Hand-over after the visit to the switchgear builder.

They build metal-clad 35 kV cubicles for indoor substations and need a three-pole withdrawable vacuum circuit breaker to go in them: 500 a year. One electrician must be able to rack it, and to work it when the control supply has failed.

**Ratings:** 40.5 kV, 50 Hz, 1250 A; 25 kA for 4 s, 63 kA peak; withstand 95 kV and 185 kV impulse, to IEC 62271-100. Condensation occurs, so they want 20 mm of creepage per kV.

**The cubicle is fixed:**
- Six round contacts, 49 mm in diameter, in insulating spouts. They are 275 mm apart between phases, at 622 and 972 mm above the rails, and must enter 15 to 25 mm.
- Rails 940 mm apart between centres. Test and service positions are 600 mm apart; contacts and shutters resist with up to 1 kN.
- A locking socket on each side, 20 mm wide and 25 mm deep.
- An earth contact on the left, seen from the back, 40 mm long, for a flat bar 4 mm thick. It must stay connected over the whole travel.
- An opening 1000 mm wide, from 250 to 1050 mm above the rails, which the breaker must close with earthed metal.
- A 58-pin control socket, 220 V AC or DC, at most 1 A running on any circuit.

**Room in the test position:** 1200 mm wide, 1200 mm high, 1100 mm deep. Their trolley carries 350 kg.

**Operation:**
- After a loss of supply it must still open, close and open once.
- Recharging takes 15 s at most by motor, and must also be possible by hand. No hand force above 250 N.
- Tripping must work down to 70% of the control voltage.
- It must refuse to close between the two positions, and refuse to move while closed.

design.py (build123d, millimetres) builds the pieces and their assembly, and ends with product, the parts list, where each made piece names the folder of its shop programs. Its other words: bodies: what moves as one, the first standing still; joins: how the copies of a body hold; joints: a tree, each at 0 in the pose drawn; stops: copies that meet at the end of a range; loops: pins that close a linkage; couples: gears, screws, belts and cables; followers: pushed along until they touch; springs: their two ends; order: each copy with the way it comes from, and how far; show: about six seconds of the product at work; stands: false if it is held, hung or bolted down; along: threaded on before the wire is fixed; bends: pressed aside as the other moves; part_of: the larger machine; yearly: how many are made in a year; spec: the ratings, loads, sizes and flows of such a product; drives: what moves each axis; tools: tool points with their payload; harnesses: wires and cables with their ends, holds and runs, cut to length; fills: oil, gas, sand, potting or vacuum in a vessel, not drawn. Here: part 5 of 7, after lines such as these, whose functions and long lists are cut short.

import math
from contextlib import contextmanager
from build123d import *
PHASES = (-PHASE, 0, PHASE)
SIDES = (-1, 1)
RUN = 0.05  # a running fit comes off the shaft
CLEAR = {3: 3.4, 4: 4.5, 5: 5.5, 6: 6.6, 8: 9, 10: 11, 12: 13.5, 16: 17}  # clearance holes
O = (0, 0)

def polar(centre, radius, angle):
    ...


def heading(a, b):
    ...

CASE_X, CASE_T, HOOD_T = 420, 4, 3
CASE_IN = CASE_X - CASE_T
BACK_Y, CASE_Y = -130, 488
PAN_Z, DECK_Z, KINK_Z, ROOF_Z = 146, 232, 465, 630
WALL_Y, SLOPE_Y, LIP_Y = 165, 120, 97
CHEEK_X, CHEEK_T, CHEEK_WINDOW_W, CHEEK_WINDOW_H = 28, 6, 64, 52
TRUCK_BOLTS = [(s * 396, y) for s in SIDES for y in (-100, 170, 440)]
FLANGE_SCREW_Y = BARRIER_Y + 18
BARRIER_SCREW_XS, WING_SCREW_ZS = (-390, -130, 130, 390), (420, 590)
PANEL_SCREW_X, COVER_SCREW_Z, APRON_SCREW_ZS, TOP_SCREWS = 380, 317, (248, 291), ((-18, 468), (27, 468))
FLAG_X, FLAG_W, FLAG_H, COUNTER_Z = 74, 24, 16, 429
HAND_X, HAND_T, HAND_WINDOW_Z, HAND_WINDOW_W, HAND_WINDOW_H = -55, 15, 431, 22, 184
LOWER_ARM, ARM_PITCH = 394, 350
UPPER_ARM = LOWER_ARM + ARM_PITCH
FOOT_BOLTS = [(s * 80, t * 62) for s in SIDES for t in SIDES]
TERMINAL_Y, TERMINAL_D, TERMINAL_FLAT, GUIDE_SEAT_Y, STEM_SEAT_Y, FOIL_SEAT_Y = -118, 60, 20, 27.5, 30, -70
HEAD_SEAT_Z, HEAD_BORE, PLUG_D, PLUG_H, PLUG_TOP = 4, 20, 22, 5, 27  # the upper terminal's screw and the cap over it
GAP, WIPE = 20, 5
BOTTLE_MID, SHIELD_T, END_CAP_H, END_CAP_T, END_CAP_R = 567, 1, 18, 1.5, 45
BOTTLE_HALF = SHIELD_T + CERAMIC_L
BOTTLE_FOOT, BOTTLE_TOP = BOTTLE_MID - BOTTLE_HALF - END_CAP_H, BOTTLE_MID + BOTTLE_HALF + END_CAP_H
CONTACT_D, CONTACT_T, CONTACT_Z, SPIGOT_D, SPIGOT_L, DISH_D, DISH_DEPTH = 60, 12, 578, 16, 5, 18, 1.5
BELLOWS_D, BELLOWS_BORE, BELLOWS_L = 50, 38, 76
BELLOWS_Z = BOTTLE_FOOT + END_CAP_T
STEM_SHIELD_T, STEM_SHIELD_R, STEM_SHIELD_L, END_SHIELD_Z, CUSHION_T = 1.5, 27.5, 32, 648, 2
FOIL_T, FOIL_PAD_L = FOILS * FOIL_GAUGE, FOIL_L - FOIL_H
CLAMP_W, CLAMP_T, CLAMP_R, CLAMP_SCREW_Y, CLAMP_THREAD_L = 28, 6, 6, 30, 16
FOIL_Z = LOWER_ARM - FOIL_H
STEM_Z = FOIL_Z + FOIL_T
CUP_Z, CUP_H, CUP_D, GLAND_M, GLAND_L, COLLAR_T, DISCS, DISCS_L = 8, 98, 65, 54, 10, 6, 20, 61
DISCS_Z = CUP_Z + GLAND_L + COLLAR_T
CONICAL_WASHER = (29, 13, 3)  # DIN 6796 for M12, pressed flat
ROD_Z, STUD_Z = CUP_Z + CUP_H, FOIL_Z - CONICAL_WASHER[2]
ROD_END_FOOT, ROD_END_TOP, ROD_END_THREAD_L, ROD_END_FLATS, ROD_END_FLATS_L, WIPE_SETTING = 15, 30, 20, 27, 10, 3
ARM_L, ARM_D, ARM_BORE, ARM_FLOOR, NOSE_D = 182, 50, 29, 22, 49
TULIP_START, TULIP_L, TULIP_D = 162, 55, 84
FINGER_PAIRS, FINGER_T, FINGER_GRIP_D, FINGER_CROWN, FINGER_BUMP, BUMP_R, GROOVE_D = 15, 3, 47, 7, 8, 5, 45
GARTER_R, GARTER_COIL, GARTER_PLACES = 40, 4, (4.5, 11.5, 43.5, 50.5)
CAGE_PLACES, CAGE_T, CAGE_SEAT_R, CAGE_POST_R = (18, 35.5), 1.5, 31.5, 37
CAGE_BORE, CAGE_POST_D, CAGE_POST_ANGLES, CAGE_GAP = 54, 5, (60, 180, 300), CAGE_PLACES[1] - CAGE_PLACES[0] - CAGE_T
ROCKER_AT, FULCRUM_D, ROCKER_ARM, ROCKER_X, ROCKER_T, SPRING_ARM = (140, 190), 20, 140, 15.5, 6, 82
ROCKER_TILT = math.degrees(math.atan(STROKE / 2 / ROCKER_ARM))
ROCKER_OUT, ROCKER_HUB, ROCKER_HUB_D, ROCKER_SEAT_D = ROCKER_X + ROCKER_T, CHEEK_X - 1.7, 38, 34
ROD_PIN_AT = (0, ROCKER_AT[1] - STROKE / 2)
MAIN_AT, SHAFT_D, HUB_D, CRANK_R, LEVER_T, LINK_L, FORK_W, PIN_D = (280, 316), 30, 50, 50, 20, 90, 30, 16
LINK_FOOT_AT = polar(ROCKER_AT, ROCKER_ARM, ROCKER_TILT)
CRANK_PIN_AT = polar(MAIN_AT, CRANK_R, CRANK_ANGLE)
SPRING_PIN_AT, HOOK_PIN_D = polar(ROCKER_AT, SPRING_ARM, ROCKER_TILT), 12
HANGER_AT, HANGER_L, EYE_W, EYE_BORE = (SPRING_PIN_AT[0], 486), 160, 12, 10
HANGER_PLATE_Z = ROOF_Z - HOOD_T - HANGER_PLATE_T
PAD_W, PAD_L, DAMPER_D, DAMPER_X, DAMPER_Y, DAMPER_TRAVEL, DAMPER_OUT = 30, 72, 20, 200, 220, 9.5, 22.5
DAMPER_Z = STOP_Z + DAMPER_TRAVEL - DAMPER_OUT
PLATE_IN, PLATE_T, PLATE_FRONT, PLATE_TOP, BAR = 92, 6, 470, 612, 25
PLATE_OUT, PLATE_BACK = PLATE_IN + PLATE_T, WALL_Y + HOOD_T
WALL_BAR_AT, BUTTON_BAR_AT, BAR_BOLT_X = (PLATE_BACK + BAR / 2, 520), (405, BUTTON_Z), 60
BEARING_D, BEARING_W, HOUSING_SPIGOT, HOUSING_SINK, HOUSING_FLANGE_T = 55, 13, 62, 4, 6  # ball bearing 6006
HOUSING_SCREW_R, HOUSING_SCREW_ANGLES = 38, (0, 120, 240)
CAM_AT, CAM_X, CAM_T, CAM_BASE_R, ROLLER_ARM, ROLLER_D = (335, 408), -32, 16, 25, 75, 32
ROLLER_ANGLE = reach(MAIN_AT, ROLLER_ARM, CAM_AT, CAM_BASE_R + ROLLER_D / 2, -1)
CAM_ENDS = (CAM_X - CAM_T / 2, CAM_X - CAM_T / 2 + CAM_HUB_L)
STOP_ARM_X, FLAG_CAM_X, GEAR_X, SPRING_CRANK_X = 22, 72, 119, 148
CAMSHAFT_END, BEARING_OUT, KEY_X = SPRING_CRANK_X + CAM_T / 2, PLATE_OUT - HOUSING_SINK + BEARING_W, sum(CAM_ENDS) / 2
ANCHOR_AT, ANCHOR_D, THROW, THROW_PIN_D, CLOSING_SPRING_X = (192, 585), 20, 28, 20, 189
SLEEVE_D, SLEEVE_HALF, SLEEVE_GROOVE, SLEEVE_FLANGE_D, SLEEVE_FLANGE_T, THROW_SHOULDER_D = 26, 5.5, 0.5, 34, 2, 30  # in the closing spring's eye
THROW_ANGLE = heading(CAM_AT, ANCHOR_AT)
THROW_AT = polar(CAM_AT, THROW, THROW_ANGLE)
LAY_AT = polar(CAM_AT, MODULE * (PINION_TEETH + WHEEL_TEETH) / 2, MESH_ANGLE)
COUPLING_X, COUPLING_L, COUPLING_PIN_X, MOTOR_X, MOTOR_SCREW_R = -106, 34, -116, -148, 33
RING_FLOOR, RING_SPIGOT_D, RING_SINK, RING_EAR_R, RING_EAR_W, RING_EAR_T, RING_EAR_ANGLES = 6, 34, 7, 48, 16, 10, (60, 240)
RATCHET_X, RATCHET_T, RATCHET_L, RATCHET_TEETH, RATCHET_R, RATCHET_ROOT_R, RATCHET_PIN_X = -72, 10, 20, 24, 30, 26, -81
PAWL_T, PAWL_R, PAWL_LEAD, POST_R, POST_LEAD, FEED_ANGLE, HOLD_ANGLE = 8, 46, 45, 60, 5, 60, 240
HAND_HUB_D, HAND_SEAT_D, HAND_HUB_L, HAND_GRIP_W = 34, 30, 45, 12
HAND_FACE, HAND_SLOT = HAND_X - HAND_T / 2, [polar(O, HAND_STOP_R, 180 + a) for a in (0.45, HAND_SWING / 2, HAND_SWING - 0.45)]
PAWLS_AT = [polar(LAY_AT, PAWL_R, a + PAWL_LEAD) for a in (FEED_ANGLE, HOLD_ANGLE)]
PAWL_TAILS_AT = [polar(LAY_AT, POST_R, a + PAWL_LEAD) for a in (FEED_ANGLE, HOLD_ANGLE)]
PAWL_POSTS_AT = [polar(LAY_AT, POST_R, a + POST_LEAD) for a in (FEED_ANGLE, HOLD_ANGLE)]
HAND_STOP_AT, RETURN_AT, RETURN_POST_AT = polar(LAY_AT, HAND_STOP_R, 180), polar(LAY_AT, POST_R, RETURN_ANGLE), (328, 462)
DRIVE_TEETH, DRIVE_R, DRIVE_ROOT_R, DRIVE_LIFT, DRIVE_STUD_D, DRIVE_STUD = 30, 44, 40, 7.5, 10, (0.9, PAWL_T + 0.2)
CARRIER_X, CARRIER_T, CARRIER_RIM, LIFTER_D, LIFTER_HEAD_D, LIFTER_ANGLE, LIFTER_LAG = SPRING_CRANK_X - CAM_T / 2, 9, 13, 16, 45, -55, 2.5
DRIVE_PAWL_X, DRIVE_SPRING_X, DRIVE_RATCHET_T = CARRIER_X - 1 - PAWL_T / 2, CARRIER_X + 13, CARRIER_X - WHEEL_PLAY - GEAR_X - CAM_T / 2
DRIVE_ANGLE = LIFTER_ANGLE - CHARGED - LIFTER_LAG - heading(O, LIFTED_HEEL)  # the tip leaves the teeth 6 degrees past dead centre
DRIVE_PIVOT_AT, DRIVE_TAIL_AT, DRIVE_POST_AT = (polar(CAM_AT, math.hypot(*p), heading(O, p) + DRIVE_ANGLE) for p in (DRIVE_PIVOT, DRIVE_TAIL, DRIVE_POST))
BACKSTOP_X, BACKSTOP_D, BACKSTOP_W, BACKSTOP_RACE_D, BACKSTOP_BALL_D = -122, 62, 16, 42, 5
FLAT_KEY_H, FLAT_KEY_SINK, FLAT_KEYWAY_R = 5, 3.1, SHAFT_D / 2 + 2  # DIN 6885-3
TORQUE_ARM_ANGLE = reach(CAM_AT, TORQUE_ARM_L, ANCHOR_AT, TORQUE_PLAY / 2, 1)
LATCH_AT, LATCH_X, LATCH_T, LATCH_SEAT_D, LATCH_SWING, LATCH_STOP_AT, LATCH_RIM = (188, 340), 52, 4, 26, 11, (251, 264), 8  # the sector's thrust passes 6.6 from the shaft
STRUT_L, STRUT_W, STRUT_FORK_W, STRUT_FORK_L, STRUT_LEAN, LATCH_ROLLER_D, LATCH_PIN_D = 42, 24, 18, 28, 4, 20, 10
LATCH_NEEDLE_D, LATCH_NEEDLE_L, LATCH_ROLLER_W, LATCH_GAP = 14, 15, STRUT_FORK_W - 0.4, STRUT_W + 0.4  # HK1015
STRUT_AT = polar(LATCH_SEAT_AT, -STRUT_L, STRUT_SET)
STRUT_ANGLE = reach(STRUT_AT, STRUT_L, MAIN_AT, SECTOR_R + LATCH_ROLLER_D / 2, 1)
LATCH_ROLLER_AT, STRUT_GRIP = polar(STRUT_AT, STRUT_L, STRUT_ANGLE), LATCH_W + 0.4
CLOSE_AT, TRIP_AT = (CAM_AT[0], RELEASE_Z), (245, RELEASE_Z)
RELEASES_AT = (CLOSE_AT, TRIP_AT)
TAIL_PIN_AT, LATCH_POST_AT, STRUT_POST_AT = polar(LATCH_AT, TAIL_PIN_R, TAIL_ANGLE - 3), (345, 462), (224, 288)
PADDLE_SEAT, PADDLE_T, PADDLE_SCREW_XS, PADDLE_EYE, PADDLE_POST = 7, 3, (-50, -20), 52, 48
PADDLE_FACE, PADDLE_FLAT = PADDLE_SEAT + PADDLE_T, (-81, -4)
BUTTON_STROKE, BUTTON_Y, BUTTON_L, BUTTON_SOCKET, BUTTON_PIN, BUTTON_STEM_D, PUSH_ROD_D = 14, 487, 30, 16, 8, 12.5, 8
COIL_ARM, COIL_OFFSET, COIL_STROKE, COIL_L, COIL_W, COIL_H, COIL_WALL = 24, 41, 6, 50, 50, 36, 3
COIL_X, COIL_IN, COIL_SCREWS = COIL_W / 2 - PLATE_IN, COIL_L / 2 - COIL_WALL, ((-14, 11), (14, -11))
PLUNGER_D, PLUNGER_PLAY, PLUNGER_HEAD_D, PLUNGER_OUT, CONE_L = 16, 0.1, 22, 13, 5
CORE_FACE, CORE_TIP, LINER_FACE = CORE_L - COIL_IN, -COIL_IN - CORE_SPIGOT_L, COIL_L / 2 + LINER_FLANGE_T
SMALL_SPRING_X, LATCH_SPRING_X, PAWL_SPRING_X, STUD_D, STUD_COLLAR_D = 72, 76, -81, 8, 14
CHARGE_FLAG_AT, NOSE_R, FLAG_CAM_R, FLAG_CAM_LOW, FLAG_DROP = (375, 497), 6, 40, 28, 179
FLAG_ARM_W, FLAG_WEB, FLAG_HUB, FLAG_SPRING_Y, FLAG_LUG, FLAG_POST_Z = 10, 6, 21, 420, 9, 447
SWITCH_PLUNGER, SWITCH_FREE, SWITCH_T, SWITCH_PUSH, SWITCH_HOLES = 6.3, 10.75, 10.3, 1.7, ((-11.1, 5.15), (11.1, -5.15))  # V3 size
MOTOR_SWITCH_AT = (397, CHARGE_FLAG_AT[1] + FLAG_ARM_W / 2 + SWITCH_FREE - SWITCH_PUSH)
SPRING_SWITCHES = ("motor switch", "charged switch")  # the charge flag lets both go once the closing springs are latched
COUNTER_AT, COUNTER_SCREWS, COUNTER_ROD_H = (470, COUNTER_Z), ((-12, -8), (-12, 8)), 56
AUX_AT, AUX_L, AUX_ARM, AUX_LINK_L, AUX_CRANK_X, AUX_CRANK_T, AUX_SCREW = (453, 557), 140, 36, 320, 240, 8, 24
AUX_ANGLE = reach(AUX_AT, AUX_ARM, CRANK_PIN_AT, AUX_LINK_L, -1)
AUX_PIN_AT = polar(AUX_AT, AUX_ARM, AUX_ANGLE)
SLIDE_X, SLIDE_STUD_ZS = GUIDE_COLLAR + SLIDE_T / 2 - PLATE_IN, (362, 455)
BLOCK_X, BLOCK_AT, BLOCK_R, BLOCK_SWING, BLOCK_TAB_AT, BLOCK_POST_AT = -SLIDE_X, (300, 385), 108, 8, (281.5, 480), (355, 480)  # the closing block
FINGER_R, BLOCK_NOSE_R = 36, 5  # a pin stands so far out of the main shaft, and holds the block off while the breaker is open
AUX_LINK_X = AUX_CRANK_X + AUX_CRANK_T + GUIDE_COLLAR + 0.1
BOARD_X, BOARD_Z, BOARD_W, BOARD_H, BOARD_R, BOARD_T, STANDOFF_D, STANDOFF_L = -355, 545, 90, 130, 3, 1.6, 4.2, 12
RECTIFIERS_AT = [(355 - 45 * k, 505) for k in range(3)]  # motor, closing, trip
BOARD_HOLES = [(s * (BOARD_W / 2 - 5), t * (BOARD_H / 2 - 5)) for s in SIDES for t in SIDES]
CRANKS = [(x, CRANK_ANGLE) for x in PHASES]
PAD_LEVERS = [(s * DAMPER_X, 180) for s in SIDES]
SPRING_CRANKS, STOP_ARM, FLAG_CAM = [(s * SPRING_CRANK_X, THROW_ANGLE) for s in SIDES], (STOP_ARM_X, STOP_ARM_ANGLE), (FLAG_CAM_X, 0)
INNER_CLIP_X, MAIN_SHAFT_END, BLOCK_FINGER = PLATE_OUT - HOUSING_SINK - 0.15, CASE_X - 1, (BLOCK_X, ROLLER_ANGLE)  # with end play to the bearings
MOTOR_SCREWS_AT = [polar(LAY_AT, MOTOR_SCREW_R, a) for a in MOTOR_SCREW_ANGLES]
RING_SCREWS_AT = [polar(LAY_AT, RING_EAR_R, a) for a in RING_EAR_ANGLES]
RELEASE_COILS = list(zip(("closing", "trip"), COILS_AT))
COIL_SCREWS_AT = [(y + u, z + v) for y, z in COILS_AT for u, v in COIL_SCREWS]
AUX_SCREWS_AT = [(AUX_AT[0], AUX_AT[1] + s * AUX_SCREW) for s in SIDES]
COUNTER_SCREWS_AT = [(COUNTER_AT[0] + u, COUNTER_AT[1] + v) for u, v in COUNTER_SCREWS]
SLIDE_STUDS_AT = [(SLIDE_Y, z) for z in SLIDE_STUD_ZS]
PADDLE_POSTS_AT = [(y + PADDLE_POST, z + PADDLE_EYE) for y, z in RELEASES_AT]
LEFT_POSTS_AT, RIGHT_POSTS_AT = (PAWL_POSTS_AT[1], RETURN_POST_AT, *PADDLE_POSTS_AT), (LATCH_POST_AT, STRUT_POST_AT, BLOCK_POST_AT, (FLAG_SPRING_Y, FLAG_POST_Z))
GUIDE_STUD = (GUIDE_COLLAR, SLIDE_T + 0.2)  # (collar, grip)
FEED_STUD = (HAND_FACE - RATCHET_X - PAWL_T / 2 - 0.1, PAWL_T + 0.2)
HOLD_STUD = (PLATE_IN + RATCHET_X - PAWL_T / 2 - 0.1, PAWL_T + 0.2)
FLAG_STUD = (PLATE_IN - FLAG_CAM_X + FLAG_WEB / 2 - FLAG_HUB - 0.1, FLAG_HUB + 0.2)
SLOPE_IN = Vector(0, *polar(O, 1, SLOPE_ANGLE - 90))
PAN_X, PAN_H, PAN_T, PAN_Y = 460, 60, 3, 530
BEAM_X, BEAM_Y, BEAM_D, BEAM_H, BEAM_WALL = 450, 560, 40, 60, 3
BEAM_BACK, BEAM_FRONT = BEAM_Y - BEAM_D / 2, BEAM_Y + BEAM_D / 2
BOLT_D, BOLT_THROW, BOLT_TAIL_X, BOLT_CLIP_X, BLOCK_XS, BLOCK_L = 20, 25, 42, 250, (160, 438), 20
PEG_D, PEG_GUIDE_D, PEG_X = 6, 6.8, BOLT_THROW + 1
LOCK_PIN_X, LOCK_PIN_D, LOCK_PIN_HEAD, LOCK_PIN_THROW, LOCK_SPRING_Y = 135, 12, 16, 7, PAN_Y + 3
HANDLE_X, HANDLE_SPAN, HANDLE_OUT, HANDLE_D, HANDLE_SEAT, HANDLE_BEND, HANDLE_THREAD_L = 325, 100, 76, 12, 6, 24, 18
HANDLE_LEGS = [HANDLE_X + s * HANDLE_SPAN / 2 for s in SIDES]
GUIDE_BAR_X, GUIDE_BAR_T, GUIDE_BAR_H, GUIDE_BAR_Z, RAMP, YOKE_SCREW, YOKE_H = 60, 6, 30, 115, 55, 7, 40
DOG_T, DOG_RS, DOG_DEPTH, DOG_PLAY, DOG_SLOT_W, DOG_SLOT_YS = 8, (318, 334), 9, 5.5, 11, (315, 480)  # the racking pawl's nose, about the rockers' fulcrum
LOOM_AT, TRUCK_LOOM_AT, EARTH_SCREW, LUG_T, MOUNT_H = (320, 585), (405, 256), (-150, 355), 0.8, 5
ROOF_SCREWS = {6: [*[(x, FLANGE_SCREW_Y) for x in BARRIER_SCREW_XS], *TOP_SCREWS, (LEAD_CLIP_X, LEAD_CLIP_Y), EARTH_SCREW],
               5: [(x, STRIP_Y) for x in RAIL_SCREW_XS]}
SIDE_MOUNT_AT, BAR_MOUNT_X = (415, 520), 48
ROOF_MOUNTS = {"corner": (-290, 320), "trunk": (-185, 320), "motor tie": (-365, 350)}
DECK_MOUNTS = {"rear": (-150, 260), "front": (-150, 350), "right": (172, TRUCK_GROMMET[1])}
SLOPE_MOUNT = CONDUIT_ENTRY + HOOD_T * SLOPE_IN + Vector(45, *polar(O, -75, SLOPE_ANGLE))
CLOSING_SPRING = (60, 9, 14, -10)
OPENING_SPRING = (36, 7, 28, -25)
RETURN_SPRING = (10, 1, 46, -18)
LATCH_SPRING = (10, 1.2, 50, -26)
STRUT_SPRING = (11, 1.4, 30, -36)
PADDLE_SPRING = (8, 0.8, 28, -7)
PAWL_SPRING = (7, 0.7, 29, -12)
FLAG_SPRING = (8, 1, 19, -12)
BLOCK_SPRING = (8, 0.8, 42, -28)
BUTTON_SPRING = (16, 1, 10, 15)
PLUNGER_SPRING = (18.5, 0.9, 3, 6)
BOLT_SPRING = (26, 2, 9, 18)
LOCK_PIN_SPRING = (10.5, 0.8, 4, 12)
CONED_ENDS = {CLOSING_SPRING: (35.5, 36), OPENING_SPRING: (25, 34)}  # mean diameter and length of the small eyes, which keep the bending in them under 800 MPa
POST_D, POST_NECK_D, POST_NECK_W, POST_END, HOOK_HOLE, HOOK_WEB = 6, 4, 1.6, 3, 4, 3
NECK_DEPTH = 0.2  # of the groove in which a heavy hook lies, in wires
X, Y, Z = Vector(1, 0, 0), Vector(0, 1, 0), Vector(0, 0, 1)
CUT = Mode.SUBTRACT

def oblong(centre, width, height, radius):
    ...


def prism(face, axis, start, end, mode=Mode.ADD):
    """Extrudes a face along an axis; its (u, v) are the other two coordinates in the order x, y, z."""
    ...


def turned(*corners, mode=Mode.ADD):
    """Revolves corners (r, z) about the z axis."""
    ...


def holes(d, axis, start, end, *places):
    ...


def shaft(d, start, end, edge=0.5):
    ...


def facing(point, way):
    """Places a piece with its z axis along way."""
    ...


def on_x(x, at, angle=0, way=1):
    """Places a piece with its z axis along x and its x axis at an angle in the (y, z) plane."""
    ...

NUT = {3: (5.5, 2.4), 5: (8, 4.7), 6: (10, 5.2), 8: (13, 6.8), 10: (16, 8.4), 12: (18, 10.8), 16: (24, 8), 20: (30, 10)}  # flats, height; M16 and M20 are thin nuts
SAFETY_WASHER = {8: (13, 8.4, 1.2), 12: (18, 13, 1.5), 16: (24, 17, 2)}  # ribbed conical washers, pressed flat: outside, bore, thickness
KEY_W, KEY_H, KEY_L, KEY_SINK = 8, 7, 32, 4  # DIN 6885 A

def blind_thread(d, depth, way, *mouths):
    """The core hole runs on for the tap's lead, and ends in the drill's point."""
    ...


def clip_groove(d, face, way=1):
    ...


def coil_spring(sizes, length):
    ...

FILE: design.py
def make_bolt_guide():
    high = BEAM_H - 2 * BEAM_WALL
    with BuildPart() as block:
        prism(oblong((0, 0.2), BEAM_D - 2 * BEAM_WALL - 0.6, high - 0.4, 5), "z", -BLOCK_L / 2, BLOCK_L / 2)
        holes(BOLT_D, "z", -BLOCK_L, BLOCK_L)
        blind_thread(6, 11, -Y, (0, high / 2, 0))
    return block.part


def make_lock_bolt():
    """Its nose stands out into the cubicle's side wall. The slot of its keyhole passes only the lock pin's neck.

    While the bolt is drawn, the peg on its tail stands in the racking screw's cross hole and bars the crank.
    """
    legs = [(0, x) for x in HANDLE_LEGS]
    with BuildPart() as bolt:
        shaft(BOLT_D - 0.1, BOLT_TAIL_X, BEAM_X + BOLT_THROW, 2)
        shaft(PEG_D, PEG_X, BOLT_TAIL_X + 1, 1)
        clip_groove(BOLT_D, BOLT_CLIP_X)
        holes(CLEAR[6], "x", -BOLT_D, BOLT_D, *legs)
        for s in SIDES:
            holes(HANDLE_D + 0.5, "x", s * HANDLE_SEAT, s * BOLT_D, *legs)
        holes(LOCK_PIN_D + 0.8, "x", -BOLT_D, BOLT_D, (0, LOCK_PIN_X))
        with BuildSketch(Plane.YZ):
            with Locations((0, LOCK_PIN_X + BOLT_THROW / 2)):
                SlotCenterToCenter(BOLT_THROW, STUD_D + 0.6, rotation=90)
        extrude(amount=BOLT_D, both=True, mode=CUT)
    return bolt.part


def make_lock_pin():
    """z is the product's y. The pan holds it back; as the breaker leaves the test position it springs into its bolt and bars the handle."""
    shoulder, head = BEAM_Y + BOLT_D / 2 + 1, BEAM_FRONT + LOCK_PIN_THROW
    with BuildPart() as pin:
        shaft(STUD_D - RUN, PAN_Y, head, 0.3)
        shaft(LOCK_PIN_D - RUN, shoulder, head + 1)
        shaft(LOCK_PIN_HEAD, head, head + 3)
        clip_groove(STUD_D, LOCK_SPRING_Y - 1, -1)
    return pin.part


def make_bow_handle():
    half, high = HANDLE_SPAN / 2, HANDLE_OUT - HANDLE_SEAT
    path = FilletPolyline((-half, 0, 0), (-half, 0, high), (half, 0, high), (half, 0, 0), radius=HANDLE_BEND)
    with BuildPart() as handle:
        with BuildSketch(Plane(path @ 0, z_dir=path % 0)):
            Circle(HANDLE_D / 2)
        sweep(path=path)
        blind_thread(6, HANDLE_THREAD_L, Z, (-half, 0, 0), (half, 0, 0))
    return handle.part


# ---- Coil springs: the coils are drawn as a tube. One that pulls has two anchors, each with how far the crown of the hook lies beyond it
def spring_eye(spring):
    """Mean diameter and length of a hook."""
    return CONED_ENDS.get(spring, (spring[0] - spring[1],) * 2)


def on_post(at, spring):
    return at, (POST_NECK_D + spring[1]) / 2


def in_neck(at, d, spring):
    return at, d / 2 + (0.5 - NECK_DEPTH) * spring[1]


def round_web(at, spring, width=HOOK_WEB, face=HOOK_WEB / 2):
    """The hook goes through a hole, and bears on the two edges of the flat face that lies so far beyond at."""
    inside = (spring_eye(spring)[0] - spring[1]) / 2
    return at, face + inside - math.sqrt(inside**2 - width**2 / 4) + spring[1] / 2


CLOSING_HOOKS = (THROW_AT, (SLEEVE_D + CLOSING_SPRING[1]) / 2 - SLEEVE_GROOVE), in_neck(ANCHOR_AT, ANCHOR_D, CLOSING_SPRING)
OPENING_HOOKS = in_neck(SPRING_PIN_AT, HOOK_PIN_D, OPENING_SPRING), round_web(HANGER_AT, OPENING_SPRING, EYE_W, -EYE_BORE / 2)
RETURN_HOOKS = on_post(RETURN_AT, RETURN_SPRING), on_post(RETURN_POST_AT, RETURN_SPRING)
LATCH_HOOKS = on_post(TAIL_PIN_AT, LATCH_SPRING), on_post(LATCH_POST_AT, LATCH_SPRING)
STRUT_HOOKS = on_post(LATCH_ROLLER_AT, STRUT_SPRING), on_post(STRUT_POST_AT, STRUT_SPRING)
PADDLE_HOOKS = [(round_web((y + PADDLE_FACE - PADDLE_T / 2, z + PADDLE_EYE), PADDLE_SPRING), on_post(post, PADDLE_SPRING)) for (y, z), post in zip(RELEASES_AT, PADDLE_POSTS_AT)]
PAWL_HOOKS = [(on_post(tail, PAWL_SPRING), on_post(post, PAWL_SPRING)) for tail, post in zip(PAWL_TAILS_AT, PAWL_POSTS_AT)]
FLAG_HOOKS = round_web((FLAG_SPRING_Y, CHARGE_FLAG_AT[1] - FLAG_LUG), FLAG_SPRING), on_post((FLAG_SPRING_Y, FLAG_POST_Z), FLAG_SPRING)
BLOCK_HOOKS = round_web(BLOCK_TAB_AT, BLOCK_SPRING), on_post(BLOCK_POST_AT, BLOCK_SPRING)
DRIVE_HOOKS = on_post(DRIVE_TAIL_AT, PAWL_SPRING), on_post(DRIVE_POST_AT, PAWL_SPRING)
BUTTON_ENDS = (BUTTON_Y, BUTTON_BAR_AT[0] + BAR / 2)
BOLT_ENDS = (BOLT_CLIP_X - 2, BLOCK_XS[0] + BLOCK_L / 2)


def hooked_spring(sizes, hooks):
    """Its fitted length reaches from the middle of the wire in one hook's crown to that in the other."""
    (outside, wire, *_), (anchors, beyond) = sizes, zip(*hooks)
    length, (mean, eye) = math.dist(*anchors) + sum(beyond), spring_eye(sizes)
    coils = [((mean + wire) / 2, eye), (outside / 2, eye + 2 * wire), (outside / 2, length - eye - 2 * wire), ((mean + wire) / 2, length - eye)]
    with BuildPart() as spring:
        with BuildSketch(Plane.XZ):  # the hooks are drawn closed, and only inside the middle of their wire
            with Locations((0, length / 2)):
                SlotOverall(length, mean, rotation=90)
                SlotOverall(length - wire, mean - 0.98 * wire, rotation=90, mode=CUT)
        extrude(amount=wire / 2, both=True)
        fillet([edge for face in faces().filter_by(Axis.Y) for edge in face.inner_wires()[0].edges()], 0.48 * wire)
        holes(outside, "z", eye, length - eye)
        turned(*coils, *[(r - wire, z) for r, z in coils[::-1]])
    return spring.part


def make_closing_spring():
    return hooked_spring(CLOSING_SPRING, CLOSING_HOOKS)


def make_opening_spring():
    return hooked_spring(OPENING_SPRING, OPENING_HOOKS)


def make_return_spring():
    return hooked_spring(RETURN_SPRING, RETURN_HOOKS)


def make_latch_spring():
    return hooked_spring(LATCH_SPRING, LATCH_HOOKS)


def make_strut_spring():
    return hooked_spring(STRUT_SPRING, STRUT_HOOKS)


def make_paddle_spring():
    return hooked_spring(PADDLE_SPRING, PADDLE_HOOKS[0])


def make_pawl_spring():
    return hooked_spring(PAWL_SPRING, PAWL_HOOKS[0])


def make_flag_spring():
    return hooked_spring(FLAG_SPRING, FLAG_HOOKS)


def make_block_spring():
    return hooked_spring(BLOCK_SPRING, BLOCK_HOOKS)


def make_button_spring():
    return coil_spring(BUTTON_SPRING, BUTTON_ENDS[0] - BUTTON_ENDS[1])


def make_plunger_spring():
    return coil_spring(PLUNGER_SPRING, PLUNGER_OUT)


def make_bolt_spring():
    return coil_spring(BOLT_SPRING, BOLT_ENDS[0] - BOLT_ENDS[1])


def make_lock_pin_spring():
    return coil_spring(LOCK_PIN_SPRING, BEAM_BACK - LOCK_SPRING_Y)


# ---- Assembly, in the order of work. Screws and nuts that have no spring washer go in with medium-strength thread locker.
PLACES, BODIES, JOINS, SPRINGS, MAIN_LEVERS, BUTTON_CLIPS, MOUNTS, STEPS = {}, {"front beam": []}, [], [], [], [], {}, [[]]


def way_in(way):
    """A step's way in, from one move outward, several, or a word for what is made in place."""
    if way is None:
        return {}
    if isinstance(way, str):
        return {"in_place": way}
    if isinstance(way, Vector):
        return {"from": list(way.normalized()), "travel": way.length}
    return {"path": [list(move) for move in way]}


def fit(name, places, body="truck"):
    """Adds copies of a piece to a body and gives their names."""
    places = places if isinstance(places, list) else [places]
    first = len(PLACES.setdefault(name, []))
    PLACES[name] += places
    names = [f"{name}-{first + k + 1}" for k in range(len(places))]
    BODIES.setdefault(body, []).extend(names)
    return names


def join(kind, these, those):
    JOINS.extend([a, b, kind] for a in these for b in those)


def put(name, places, way=None, body="truck", beside=(), **joins):
    names = fit(name, places, body)
    STEPS[-1].append({"put": [*names, *beside], **way_in(way)})
    for kind, others in joins.items():
        join(kind, names, others)
    return names


def insert(name, points, way, body="truck", **joins):
    """Screws, nuts, clips and the like, which come in along their own axis."""
    axis = (way if isinstance(way, Vector) else way[0]).normalized()
    return put(name, [facing(p, axis) for p in points], way, body, **joins)


def washered(d, length, seats, way):
    """Socket screws in the current's path, each on a conical washer."""
    insert(f"Safety washer {d}", seats, way)
    insert(f"Socket screw M{d}x{length}", [Vector(p) + way.normalized() * SAFETY_WASHER[d][2] for p in seats], way)


@contextmanager
def group(name, way=None):
    """What is put inside is built aside, and then goes in as one."""
    STEPS.append([])
    yield
    STEPS[0].append({"group": name, "steps": STEPS.pop()})
    STEPS[-1].append({"put": ["@" + name], **way_in(way)})


def springy(copies, body, start, other, end):
    SPRINGS.append({"copy": copies[0], "from": [body, list(start)], "to": [other, list(end)]})


def hook(name, x, hooks, body, way, other="truck"):
    """Both hooks lie across x."""
    start, end = (Vector(x, *at) for at, _ in hooks)
    pull = (end - start).normalized()
    place = Plane(start - hooks[0][1] * pull, x_dir=X.cross(pull), z_dir=pull).location
    springy(put(name, place, way, other), body, start, other, end)


def fit_posts(length, x, places, way, carriers, body="truck"):
    """Spring posts with their necks at x."""
    insert(f"Spring post {length}", [Vector(x, *at) - way.normalized() * (length - POST_END) for at in places], way, body, press=carriers)


def across(angle, length):
    return Vector(0, *polar(O, length, angle))


def pin_through(name, x, at, angle, length, body, lever, spindle, then=()):
    insert(name, [Vector(x, *at) + across(angle + 90, length / 2)], [across(angle + 90, length + 3), *then], body, press=lever + spindle)

def stick_mounts(places, z, way, sheet):
    for name, p in places.items():
        MOUNTS[name] = insert("Tie mount", [(*p, z)], way, glue=sheet)[0], Vector(*p, z), way[0].normalized()


def weld_case():
    deck = put("Deck", Pos())
    put("Cheek", [Pos(x + s * (CHEEK_X + CHEEK_T / 2), 0, 0) for x in PHASES for s in SIDES], -90 * Z, weld=deck)
    insert("Damper holder", [(s * DAMPER_X, DAMPER_Y, DECK_Z) for s in SIDES], 20 * Z, weld=deck)
    sides = []
    for s, name in zip(SIDES, ("Left side plate", "Right side plate")):
        with group(name.lower(), s * 70 * X):
            plate = put(name, Pos(), weld=deck)
            insert("Weld nut", [(x, y, PAN_Z + CASE_T) for x, y in TRUCK_BOLTS if s * x > 0], 15 * Z, weld=plate)
            insert("Weld nut M6", [(s * CASE_IN, FLANGE_SCREW_Y, z) for z in WING_SCREW_ZS], -s * 10 * X, weld=plate)
            insert("Weld nut M6", [(s * PANEL_SCREW_X, CASE_Y - CASE_T, z) for z in (COVER_SCREW_Z, *APRON_SCREW_ZS)], -10 * Y, weld=plate)
        sides += plate
    insert("Rectifier stud", [(-CASE_IN, *at) for at in RECTIFIERS_AT], 10 * X, weld=sides[:1])
    slope = put("Sloped wall", Pos(), 420 * Z, weld=deck + sides)
    with group("hood", 180 * Z):
        hood = put("Hood", Pos(), weld=slope + sides)
        put("Hanger plate", Pos(), -20 * Z, weld=hood + sides)
        for d, places in ROOF_SCREWS.items():
            insert(f"Weld nut M{d}", [(*p, ROOF_Z - HOOD_T) for p in places], -10 * Z, weld=hood)
    put("Standoff", [facing((BOARD_X + u, WALL_Y, BOARD_Z + v), Y) for u, v in BOARD_HOLES], -15 * Y, press=hood)
    stick_mounts(ROOF_MOUNTS, ROOF_Z - HOOD_T, [-10 * Z, 30 * X, 200 * Y], hood)
    stick_mounts({"side": (-CASE_IN, SIDE_MOUNT_AT[0])}, SIDE_MOUNT_AT[1], [70 * X, 200 * Y], sides[:1])
    stick_mounts(DECK_MOUNTS, DECK_Z, [10 * Z, 250 * Y], deck)
    stick_mounts({"slope": (SLOPE_MOUNT.X, SLOPE_MOUNT.Y)}, SLOPE_MOUNT.Z, [20 * SLOPE_IN, 350 * Y], slope)


def build_interrupter(k, at):
    stem = f"stem {k}"
    low_cap = put("End cap", at(BOTTLE_MID - BOTTLE_HALF, -1))
    springy(put("Bellows", at(BELLOWS_Z), 30 * Z, braze=low_cap), "truck", at(BELLOWS_Z).position, stem, at(BELLOWS_Z + BELLOWS_L).position)  # a seal that is also brazed to the moving stem's shield
    with group(f"moving contact {k}", 180 * Z):
        rod = put("Moving stem", at(STEM_Z), body=stem)
        put("Stem shield", at(BELLOWS_Z + BELLOWS_L, -1), -180 * Z, stem, braze=rod)
        put("Moving contact", at(CONTACT_Z - GAP, -1), 10 * Z, stem, braze=rod)
    envelope = list(low_cap)
    for name, place in (("Ceramic", at(BOTTLE_MID - BOTTLE_HALF)), ("Vapour shield", at(BOTTLE_MID, -1)), ("Vapour shield", at(BOTTLE_MID)), ("Ceramic", at(BOTTLE_MID + SHIELD_T))):
        envelope += put(name, place, 110 * Z, braze=envelope[-1:])
    with group(f"fixed contact {k}", 110 * Z):
        cap = put("End cap", at(BOTTLE_MID + BOTTLE_HALF), braze=envelope[-1:])
        rod = put("Fixed stem", at(CONTACT_Z + CONTACT_T), 115 * Z, braze=cap)
        with group(f"end shield {k}", -100 * Z):
            shield = put("Stem shield", at(END_SHIELD_Z), braze=rod)
            put("Getter", at(END_SHIELD_Z), 40 * Z, weld=shield)
        put("Contact", at(CONTACT_Z), -10 * Z, braze=rod)
    return envelope + cap


def build_pole(k, x):
    def at(z, way=1):
        return facing((x, 0, DECK_Z + z), way * Z)

    stem, drive = f"stem {k}", f"drive screw {k}"
    envelope = build_interrupter(k, at)
    cushion = put("Cushion", at(BOTTLE_MID), "poured", overmould=envelope)
    guide = put("Stem guide", at(BOTTLE_FOOT), -130 * Z)
    terminals = put("Lower terminal", at(LOWER_ARM), -85 * Z) + put("Upper terminal", at(UPPER_ARM), 20 * Z)
    washered(12, 50, [at(UPPER_ARM + HEAD_SEAT_Z).position], 80 * Z)
    put("Sealing cap", at(UPPER_ARM + PLUG_TOP - PLUG_H), 15 * Z, press=terminals[1:])
    resin = put("Pole body", at(0), "poured", overmould=cushion + guide + terminals)
    put("Foot insert", [Pos(x + u, v, DECK_Z) for u, v in FOOT_BOLTS], -35 * Z, overmould=resin)  # they lie in the mould before it is filled
    clamps = [(x, s * CLAMP_SCREW_Y, DECK_Z + LOWER_ARM - FOIL_T - CLAMP_T) for s in SIDES]
    with group(f"foil link {k}", -400 * Z):
        springy(put("Foil link", at(FOIL_Z)), stem, at(FOIL_Z).position, "truck", at(LOWER_ARM).position)
        for s, seat in zip(SIDES, clamps):
            put("Foil clamp", Pos(*seat), s * 20 * Y)
    washered(8, 25, clamps, -410 * Z)
    with group(f"insulating rod {k}", -370 * Z):
        cup = fit("Spring cup", at(CUP_Z), stem)
        ends = put("Rod stud", at(STUD_Z), body=stem, beside=cup) + cup
        put("Insulating rod", at(ROD_Z), 100 * X, stem, overmould=ends)  # it is cast round both ends
        put("Conical washer", at(STUD_Z), 30 * Z, stem)
        springy(put("Disc stack", at(DISCS_Z), -85 * Z, stem), drive, at(DISCS_Z).position, stem, at(DISCS_Z + DISCS_L).position)
        put("Drive screw", at(CUP_Z + GLAND_L), -90 * Z, drive)
        put("Spring gland", at(CUP_Z), -105 * Z, stem)
        put("Thin nut M16x1.5", Pos(x, 0, ROD_PIN_AT[1] + ROD_END_TOP), -30 * Z, drive)
        put("Rod end", Pos(x, *ROD_PIN_AT), -25 * Z, drive)


def build_arm(name, place):
    put("Contact arm", place)
    put("Arm sleeve", place, -220 * Y)
    put("Sleeve seal", place, 35 * Y)
    back, front = (place * Pos(0, 0, TULIP_START + z) for z in CAGE_PLACES)
    posts = [Pos(*polar(O, CAGE_POST_R, a), CAGE_T) for a in CAGE_POST_ANGLES]
    with group(name + " cage", -20 * Y):
        base = put("Cage ring", back)
        pillars = put("Cage post", [back * p for p in posts], -8 * Y, stake=base)
        join("stake", pillars, put("Cage ring", front, -8 * Y))
    fingers = []
    for k in range(FINGER_PAIRS):
        ray = place * Rot(0, 0, 360 * k / FINGER_PAIRS)
        for s in SIDES:
            fingers += put("Tulip finger", ray * Pos(0, s * (FINGER_T + RUN) / 2, TULIP_START) * Rot(90, 0, 0), 22 * Plane(ray).x_dir)
    garters = put("Garter spring", [place * Pos(0, 0, TULIP_START + z) for z in GARTER_PLACES], "wound")  # closed rings that are stretched over the fingers
    join("clamp", garters[:1], fingers)
    join("clamp", garters[1:], fingers[:1])  # each of them clamps all the fingers


def fit_poles():
    for k, x in enumerate(PHASES, 1):
        with group(f"pole {k}", 95 * Z):
            build_pole(k, x)
        insert("Conical washer", [(x + u, v, DECK_Z - CASE_T) for u, v in FOOT_BOLTS], -30 * Z)
        insert("Hexagon bolt M12x25", [(x + u, v, DECK_Z - CASE_T - CONICAL_WASHER[2]) for u, v in FOOT_BOLTS], -30 * Z)
        for level, z in (("lower", DECK_Z + LOWER_ARM), ("upper", DECK_Z + UPPER_ARM)):
            with group(f"{level} arm {k}", -40 * Y):
                build_arm(f"{level} arm {k}", facing((x, TERMINAL_Y, z), -Y))
            washered(16, 55, [(x, TERMINAL_Y - ARM_FLOOR, z)], -250 * Y)


def fit_bearing(x, at, way, body, spindle):
    """A 6006 goes along its shaft into the open side of its housing."""
    place = on_x(x, at, 0, way)
    inner = fit("Bearing inner ring", place, body)
    join("press", inner, spindle)
    return put("Bearing outer ring", place, -way * 20 * X, beside=inner)


def fit_housing(x, at, way, body, spindle=()):
    path = way * 70 * X
    with group(f"bearing housing {len(PLACES.get('Bearing housing', [])) + 1}", path):
        housing = put("Bearing housing", on_x(x, at, 0, way))
        join("press", fit_bearing(x - way * HOUSING_SINK, at, way, body, spindle), housing)
    insert("Socket screw M6x12", [(x + way * HOUSING_FLANGE_T, *polar(at, HOUSING_SCREW_R, a)) for a in HOUSING_SCREW_ANGLES], path)


def clip_ends(d, x, at, grip, body):
    for s in SIDES:
        insert(f"Circlip {d}", [(x + s * grip / 2, *at)], s * 12 * X, body)


def fit_lever(name, seat, way=None):
    MAIN_LEVERS.append((put(name, on_x(seat[0], MAIN_AT, seat[1]), way, "main shaft"), seat))


def fit_pole_drive():
    main, spindle = "main shaft", ["Main shaft-1"]
    for name, seats in (("Pole crank", CRANKS[::2]), ("Pad lever", PAD_LEVERS)):
        for seat in seats:
            fit_lever(name, seat, [45 * Y, -20 * Z, 230 * Y])
    put("Main shaft", on_x(0, MAIN_AT), 850 * X, main)
    for s in SIDES:
        put("Circlip 30", facing((s * INNER_CLIP_X, *MAIN_AT), -s * X), "opened", main, snap=spindle)
    for copy, (x, angle) in MAIN_LEVERS:
        from_front = [50 * Y, (10 if 0 < angle < 90 else -65) * Z, 170 * Y]
        pin_through("Spring pin 8x50", x, MAIN_AT, angle + (180 if angle > 0 else 0), HUB_D, main, copy, spindle, from_front)
    insert("Grooved pin 8x50", [Vector(BLOCK_X, *MAIN_AT) + across(ROLLER_ANGLE - 90, FINGER_R - 50)], [across(ROLLER_ANGLE - 90, 32), -15 * X, 20 * Y, 15 * Z, 200 * Y], main, press=spindle)
    for k, s in enumerate(SIDES, 1):
        rod = fit("Damper rod", Pos(s * DAMPER_X, DAMPER_Y, DAMPER_Z - DAMPER_TRAVEL), f"damper rod {k}")
        put("Damper body", Pos(s * DAMPER_X, DAMPER_Y, DAMPER_Z), -80 * Z, beside=rod)
        insert("Thin nut M20x1.5", [(s * DAMPER_X, DAMPER_Y, DECK_Z - CASE_T)], -25 * Z)
    fit_aux_link()
    fit_poles()
    for k, x in enumerate(PHASES, 1):
        rocker, link, pivot = f"rocker {k}", f"link {k}", on_x(x, ROCKER_AT)
        with group(f"hanger {k}", -520 * Z):
            put("Eye bolt", Pos(x, *HANGER_AT) * Rot(0, 0, 90))
            insert("Nut M10", [(x, HANGER_AT[0], HANGER_PLATE_Z - NUT[10][1])], 50 * Z)
        insert("Nut M10", [(x, HANGER_AT[0], ROOF_Z)], 30 * Z)
        hook("Opening spring", x, OPENING_HOOKS, rocker, -300 * Z)
        with group(rocker, [across(ROCKER_TILT, 26), across(heading(CRANK_PIN_AT, LINK_FOOT_AT) + 25, 45), across(heading(CRANK_PIN_AT, LINK_FOOT_AT), 130)]):
            hub = put("Rocker hub", pivot, body=rocker)
            for s in SIDES:
                put("Rocker plate", on_x(x + s * (ROCKER_X + ROCKER_T / 2), ROCKER_AT, ROCKER_TILT), s * 15 * X, rocker, weld=hub)
                insert("Bush 20x16", [(x + s * ROCKER_HUB, *ROCKER_AT)], s * 20 * X, rocker, press=hub)
            put("Drive link", on_x(x, LINK_FOOT_AT, heading(LINK_FOOT_AT, CRANK_PIN_AT)), 50 * Z, link)
            put("Rocker pin", on_x(x, LINK_FOOT_AT), 55 * X, rocker)
            clip_ends(PIN_D, x, LINK_FOOT_AT, 2 * ROCKER_OUT, rocker)
        from_between = [(-80 if x > 0 else 80) * X, -70 * Z]
        put("Fulcrum pin" if x else "Long fulcrum pin", pivot, from_between)
        clip_ends(FULCRUM_D, x, ROCKER_AT, 2 * (CHEEK_X + CHEEK_T), "truck")
        put("Hook pin" if x else "Long hook pin", on_x(x, SPRING_PIN_AT), from_between, rocker)
        clip_ends(HOOK_PIN_D, x, SPRING_PIN_AT, 2 * ROCKER_OUT, rocker)
        put("Rocker pin", on_x(x, ROD_PIN_AT), from_between, f"drive screw {k}")
        clip_ends(PIN_D, x, ROD_PIN_AT, 2 * ROCKER_OUT, f"drive screw {k}")
        put("Long fork pin" if x > 0 else "Fork pin", on_x(x, CRANK_PIN_AT), 42 * X, main)
        clip_ends(PIN_D, x, CRANK_PIN_AT, FORK_W, main)
    insert("Circlip 8", [(AUX_LINK_X - 0.1, *CRANK_PIN_AT)], -5 * X, main)
    put("Circlip 20", facing((GUIDE_BAR_X - DOG_T / 2 - 0.1, *ROCKER_AT), -X), 15 * X)
    put("Racking pawl", on_x(GUIDE_BAR_X, ROCKER_AT, ROCKER_TILT), [13 * X, -8 * Y, -90 * Z], "rocker 2")
    insert("Circlip 20", [(GUIDE_BAR_X + DOG_T / 2 + 0.1, *ROCKER_AT)], 10 * X)


def build_camshaft():
    body = "camshaft"
    spindle = put("Camshaft", on_x(0, CAM_AT), body=body)
    put("Key", Plane((KEY_X, CAM_AT[0] + SHAFT_D / 2 - KEY_SINK, CAM_AT[1]), x_dir=X, z_dir=Y).location, 10 * Y, body)
    put("Closing cam", on_x(CAM_X, CAM_AT), -140 * X, body)
    for s, face in zip(SIDES, CAM_ENDS):
        insert("Circlip 30", [(face, *CAM_AT)], s * 190 * X, body)
    for name, (x, angle) in (("Stop arm", STOP_ARM), ("Flag cam", FLAG_CAM)):
        pin_through("Spring pin 8x50", x, CAM_AT, angle, HUB_D, body, put(name, on_x(x, CAM_AT, angle), 150 * X, body), spindle)
    for s in SIDES:
        put("Circlip 30", facing((s * INNER_CLIP_X, *CAM_AT), -s * X), s * 70 * X, body)


def fit_pawl(k, name, x, way, sizes, body):
    """A pawl on its stud, which stands on the face at x."""
    pawl = name.lower()
    with group(pawl, way * 15 * X):
        blade = put("Pawl", on_x(RATCHET_X, LAY_AT, (FEED_ANGLE, HOLD_ANGLE)[k]), body=pawl)
        fit_posts(16, PAWL_SPRING_X, [PAWL_TAILS_AT[k]], -10 * X, blade, pawl)
    insert("Circlip 8", [(x + way * sum(sizes), *PAWLS_AT[k])], way * 5 * X, body)
    hook("Pawl spring", PAWL_SPRING_X, PAWL_HOOKS[k], pawl, way * 10 * X, body)


def build_hand_lever():
    body = "hand lever"
    lever = put("Hand lever", on_x(HAND_X, LAY_AT), body=body)
    hub = put("Lever hub", on_x(HAND_FACE, LAY_AT), 20 * X, body, press=lever)
    for s, x in zip(SIDES, (HAND_FACE, HAND_FACE + HAND_HUB_L)):
        insert("Bush 20x16", [(x, *LAY_AT)], s * 20 * X, body, press=hub)
    fit_posts(30, PAWL_SPRING_X, PAWL_POSTS_AT[:1], -15 * X, lever, body)
    fit_posts(25, -SMALL_SPRING_X, [RETURN_AT], -15 * X, lever, body)
    insert("Feed pawl stud", [(HAND_FACE, *PAWLS_AT[0])], -20 * X, body, press=lever)
    fit_pawl(0, "Feed pawl", HAND_FACE, -1, FEED_STUD, body)


def build_latch():
    body = "latch"
    hub = put("Latch hub", on_x(LATCH_X, LATCH_AT), body=body)
    plates = [put("Latch plate", on_x(LATCH_X + s * (LATCH_GAP + LATCH_T) / 2, LATCH_AT), s * 8 * X, body, press=hub)[0] for s in SIDES]
    fit_posts(45, LATCH_SPRING_X, [TAIL_PIN_AT], 40 * X, plates, body)
    put("Latch strut", on_x(LATCH_X, STRUT_AT, STRUT_ANGLE), 80 * Y, "latch strut")
    put("Strut pin", on_x(LATCH_X, STRUT_AT), 45 * X, body)
    clip_ends(LATCH_PIN_D, LATCH_X, STRUT_AT, STRUT_GRIP, body)
    with group("latch roller", 30 * Y):
        roller = put("Latch roller", on_x(LATCH_X - LATCH_ROLLER_W / 2, LATCH_ROLLER_AT), body="latch roller")
        insert("Latch needle bearing", [(LATCH_X - LATCH_NEEDLE_L / 2, *LATCH_ROLLER_AT)], 20 * X, "latch roller", press=roller)
    put("Roller pin", on_x(LATCH_X, LATCH_ROLLER_AT), 45 * X, "latch strut")
    clip_ends(LATCH_PIN_D, LATCH_X, LATCH_ROLLER_AT, STRUT_GRIP, "latch strut")


def build_half_shaft(name, at):
    body = name.lower() + " half-shaft"
    half = put(name + " half-shaft", on_x(0, at), body=body)
    put(name + " paddle", Pos(0, *at), 10 * Y, body)
    insert("Socket screw M5x16", [(x, at[0] + PADDLE_FACE, at[1]) for x in PADDLE_SCREW_XS], 20 * Y, body)
    if at == CLOSE_AT:
        insert("Grooved pin 6x36", [(x, at[0] + 6, at[1]) for x in (SLIDE_X, BLOCK_X)], -20 * Y, body, press=half)


def fit_switches(place, pressed, bodies, path, screw, wall):
    """A stack of microswitches on one pair of screws, with their nuts behind the wall."""
    nuts = [(place * Pos(*p, -wall)).position for p in SWITCH_HOLES]
    for body in bodies:
        put("Switch body", place, path, beside=fit("Switch plunger", place * Pos(0, -pressed, 0), body))
        place = place * Pos(0, 0, SWITCH_T)
    insert(f"Pan screw M3x{screw}", [(place * Pos(*p)).position for p in SWITCH_HOLES], path)
    insert("Nut M3", nuts, -8 * Plane(place).z_dir)


def fit_plate(name, s):
    plate = put(name, Pos())
    fit_housing(s * PLATE_OUT, MAIN_AT, s, "main shaft")
    fit_housing(s * PLATE_OUT, CAM_AT, s, "camshaft", ["Camshaft-1"])
    insert("Plate grommet", [(s * PLATE_IN, *at) for at in (LOOM_AT, TRUCK_LOOM_AT)], s * 10 * X)
    insert("Bush 12x7", [(s * PLATE_IN, *at) for at in RELEASES_AT], -s * 10 * X, press=plate)
    fit_posts(30, s * SMALL_SPRING_X, RIGHT_POSTS_AT[3:] if s > 0 else LEFT_POSTS_AT[1:], -s * 10 * X, plate)
    return plate


def build_motor():
    lay, place = "pinion shaft", on_x(MOTOR_X, LAY_AT, 0, -1)
    output = fit("Motor shaft", place, lay)
    put("Motor case", place, beside=output)
    with group("motor coupling", 25 * X):
        coupling = put("Motor coupling", on_x(COUPLING_X, LAY_AT, 0, -1), body=lay)
        insert("Motor clutch", [(COUPLING_X - COUPLING_L + 12, *LAY_AT)], -15 * X, lay, press=coupling + output)
    with group("motor ring", 50 * X):
        spacer = put("Motor ring", on_x(MOTOR_X, LAY_AT))
        insert("Bush 20x11", [(-PLATE_OUT - RING_FLOOR, *LAY_AT)], -60 * X, press=spacer)
    insert("Socket screw M6x55", [(-PLATE_OUT - RING_SINK, *at) for at in MOTOR_SCREWS_AT], 70 * X)


def build_release(body, place):
    yoke = put("Coil body", place)
    with group(body + " coil", 45 * Z):
        put("Coil winding", place, "wound", glue=put("Coil bobbin", place))  # its impregnating varnish bonds it
    put("Coil core", place, 60 * Y)
    insert("Circlip 12", [place.position - COIL_L / 2 * Y], -5 * Y)
    put("Coil liner", place, 35 * Y, press=yoke)
    seat, head = (place.position + (LINER_FACE + out) * Y for out in (0, PLUNGER_OUT))
    springy(insert("Plunger spring", [seat], 10 * Y), "truck", seat, body, head)
    put("Push pin", place, -40 * Y, body, press=put("Coil plunger", place, 50 * Y, body))


def build_left_plate():
    plate = fit_plate("Left module plate", -1)
    with group("motor", -20 * X):
        build_motor()
    insert("Socket screw M6x16", [(-PLATE_OUT - RING_EAR_T, *at) for at in RING_SCREWS_AT], -20 * X)
    for name, at in (("Lever stop", HAND_STOP_AT), ("Holding pawl stud", PAWLS_AT[1])):
        insert(name, [(-PLATE_IN, *at)], 10 * X)
        insert("Socket screw M6x16", [(-PLATE_OUT, *at)], -20 * X)
    fit_posts(20, PAWL_SPRING_X, PAWL_POSTS_AT[1:], 10 * X, plate)
    fit_pawl(1, "Holding pawl", -PLATE_IN, 1, HOLD_STUD, "truck")
    insert("Guide stud", [(-PLATE_IN, *at) for at in SLIDE_STUDS_AT], 10 * X, press=plate)
    for name, at in RELEASE_COILS:
        with group(name + " release", 10 * X):
            build_release(name + " plunger", facing((COIL_X, *at), Y))
    insert("Socket screw M3x10", [(-PLATE_OUT, *at) for at in COIL_SCREWS_AT], -15 * X)


def build_right_plate():
    plate, rotor = fit_plate("Right module plate", 1), "auxiliary switch"
    insert("Bush 20x11", [(PLATE_OUT, *LAY_AT)], 15 * X, press=plate)
    fit_posts(25, LATCH_SPRING_X, RIGHT_POSTS_AT[:3], -10 * X, plate)
    insert("Guide stud", [(PLATE_IN, *BLOCK_AT)], -10 * X, press=plate)
    put("Closing block", Pos(), -25 * X, "closing block")
    insert("Circlip 8", [(PLATE_IN - sum(GUIDE_STUD), *BLOCK_AT)], -5 * X)
    hook("Block spring", LATCH_SPRING_X, BLOCK_HOOKS, "closing block", -12 * X)
    spindle = fit("Aux switch shaft", on_x(0, AUX_AT), rotor)
    put("Aux switch body", on_x(PLATE_OUT, AUX_AT), 45 * X, beside=spindle)
    insert("Socket screw M5x12", [(PLATE_IN, *at) for at in AUX_SCREWS_AT], -15 * X)
    pin_through("Spring pin 3x20", FLAG_X, AUX_AT, 0, 20, rotor, put("Status drum", on_x(FLAG_X, AUX_AT), -30 * X, rotor), spindle)
    middle = AUX_CRANK_X + AUX_CRANK_T / 2
    crank = put("Aux crank", on_x(middle, AUX_AT, AUX_ANGLE), 12 * X, rotor)
    pin_through("Spring pin 3x20", middle, AUX_AT, AUX_ANGLE, 20, rotor, crank, spindle)
    insert("Guide stud", [(AUX_CRANK_X + AUX_CRANK_T, *AUX_PIN_AT)], 10 * X, rotor, press=crank)
    insert("Flag stud", [(PLATE_IN, *CHARGE_FLAG_AT)], -10 * X, press=plate)
    place = Pos(FLAG_CAM_X, *COUNTER_AT)
    put("Counter body", place, -10 * X, beside=fit("Counter rod", place, "counter rod"))
    insert("Socket screw M4x12", [(PLATE_OUT, *at) for at in COUNTER_SCREWS_AT], 15 * X)
    put("Charge flag", on_x(FLAG_CAM_X, CHARGE_FLAG_AT), -40 * X, "charge flag")
    insert("Circlip 8", [(PLATE_IN - sum(FLAG_STUD), *CHARGE_FLAG_AT)], -5 * X)
    hook("Flag spring", SMALL_SPRING_X, FLAG_HOOKS, "charge flag", -10 * X)
    fit_switches(facing((PLATE_IN, *MOTOR_SWITCH_AT), -X), SWITCH_PUSH, SPRING_SWITCHES, -45 * X, 30, PLATE_T)


def fit_driving_crank():
    cam, pawl = "camshaft", "drive pawl"
    with group("driving crank", 35 * X):
        crank = put("Driving crank", on_x(SPRING_CRANK_X, CAM_AT, THROW_ANGLE), body=cam)
        insert("Drive pawl stud", [(CARRIER_X, *DRIVE_PIVOT_AT)], -15 * X, cam, press=crank)
        fit_posts(16, DRIVE_SPRING_X, [DRIVE_POST_AT], 12 * X, crank, cam)
        with group(pawl, -30 * X):
            fit_posts(25, DRIVE_SPRING_X, [DRIVE_TAIL_AT], 10 * X, put("Drive pawl", on_x(DRIVE_PAWL_X, CAM_AT, DRIVE_ANGLE), body=pawl), pawl)
        insert("Circlip 10", [(CARRIER_X - sum(DRIVE_STUD), *DRIVE_PIVOT_AT)], -5 * X, cam)
        hook("Pawl spring", DRIVE_SPRING_X, DRIVE_HOOKS, pawl, 10 * X, cam)
    return crank


def fit_backstop():
    """It goes on so that it runs free in the sense of charging."""
    cam, place = "camshaft", on_x(BACKSTOP_X, CAM_AT)
    put("Circlip 30", facing((BACKSTOP_X + BACKSTOP_W / 2, *CAM_AT), X), -50 * X, cam)
    put("Flat key", Plane((BACKSTOP_X, CAM_AT[0] + SHAFT_D / 2 - FLAT_KEY_SINK, CAM_AT[1]), x_dir=X, z_dir=Y).location, [10 * Y, -50 * X], cam)
    with group("backstop", -95 * X):
        arm = put("Torque arm", on_x(BACKSTOP_X, CAM_AT, TORQUE_ARM_ANGLE))
        put("Backstop outer ring", place, -20 * X, beside=fit("Backstop inner ring", place, cam), press=arm)
    insert("Circlip 30", [(BACKSTOP_X - BACKSTOP_W / 2, *CAM_AT)], -30 * X, cam)
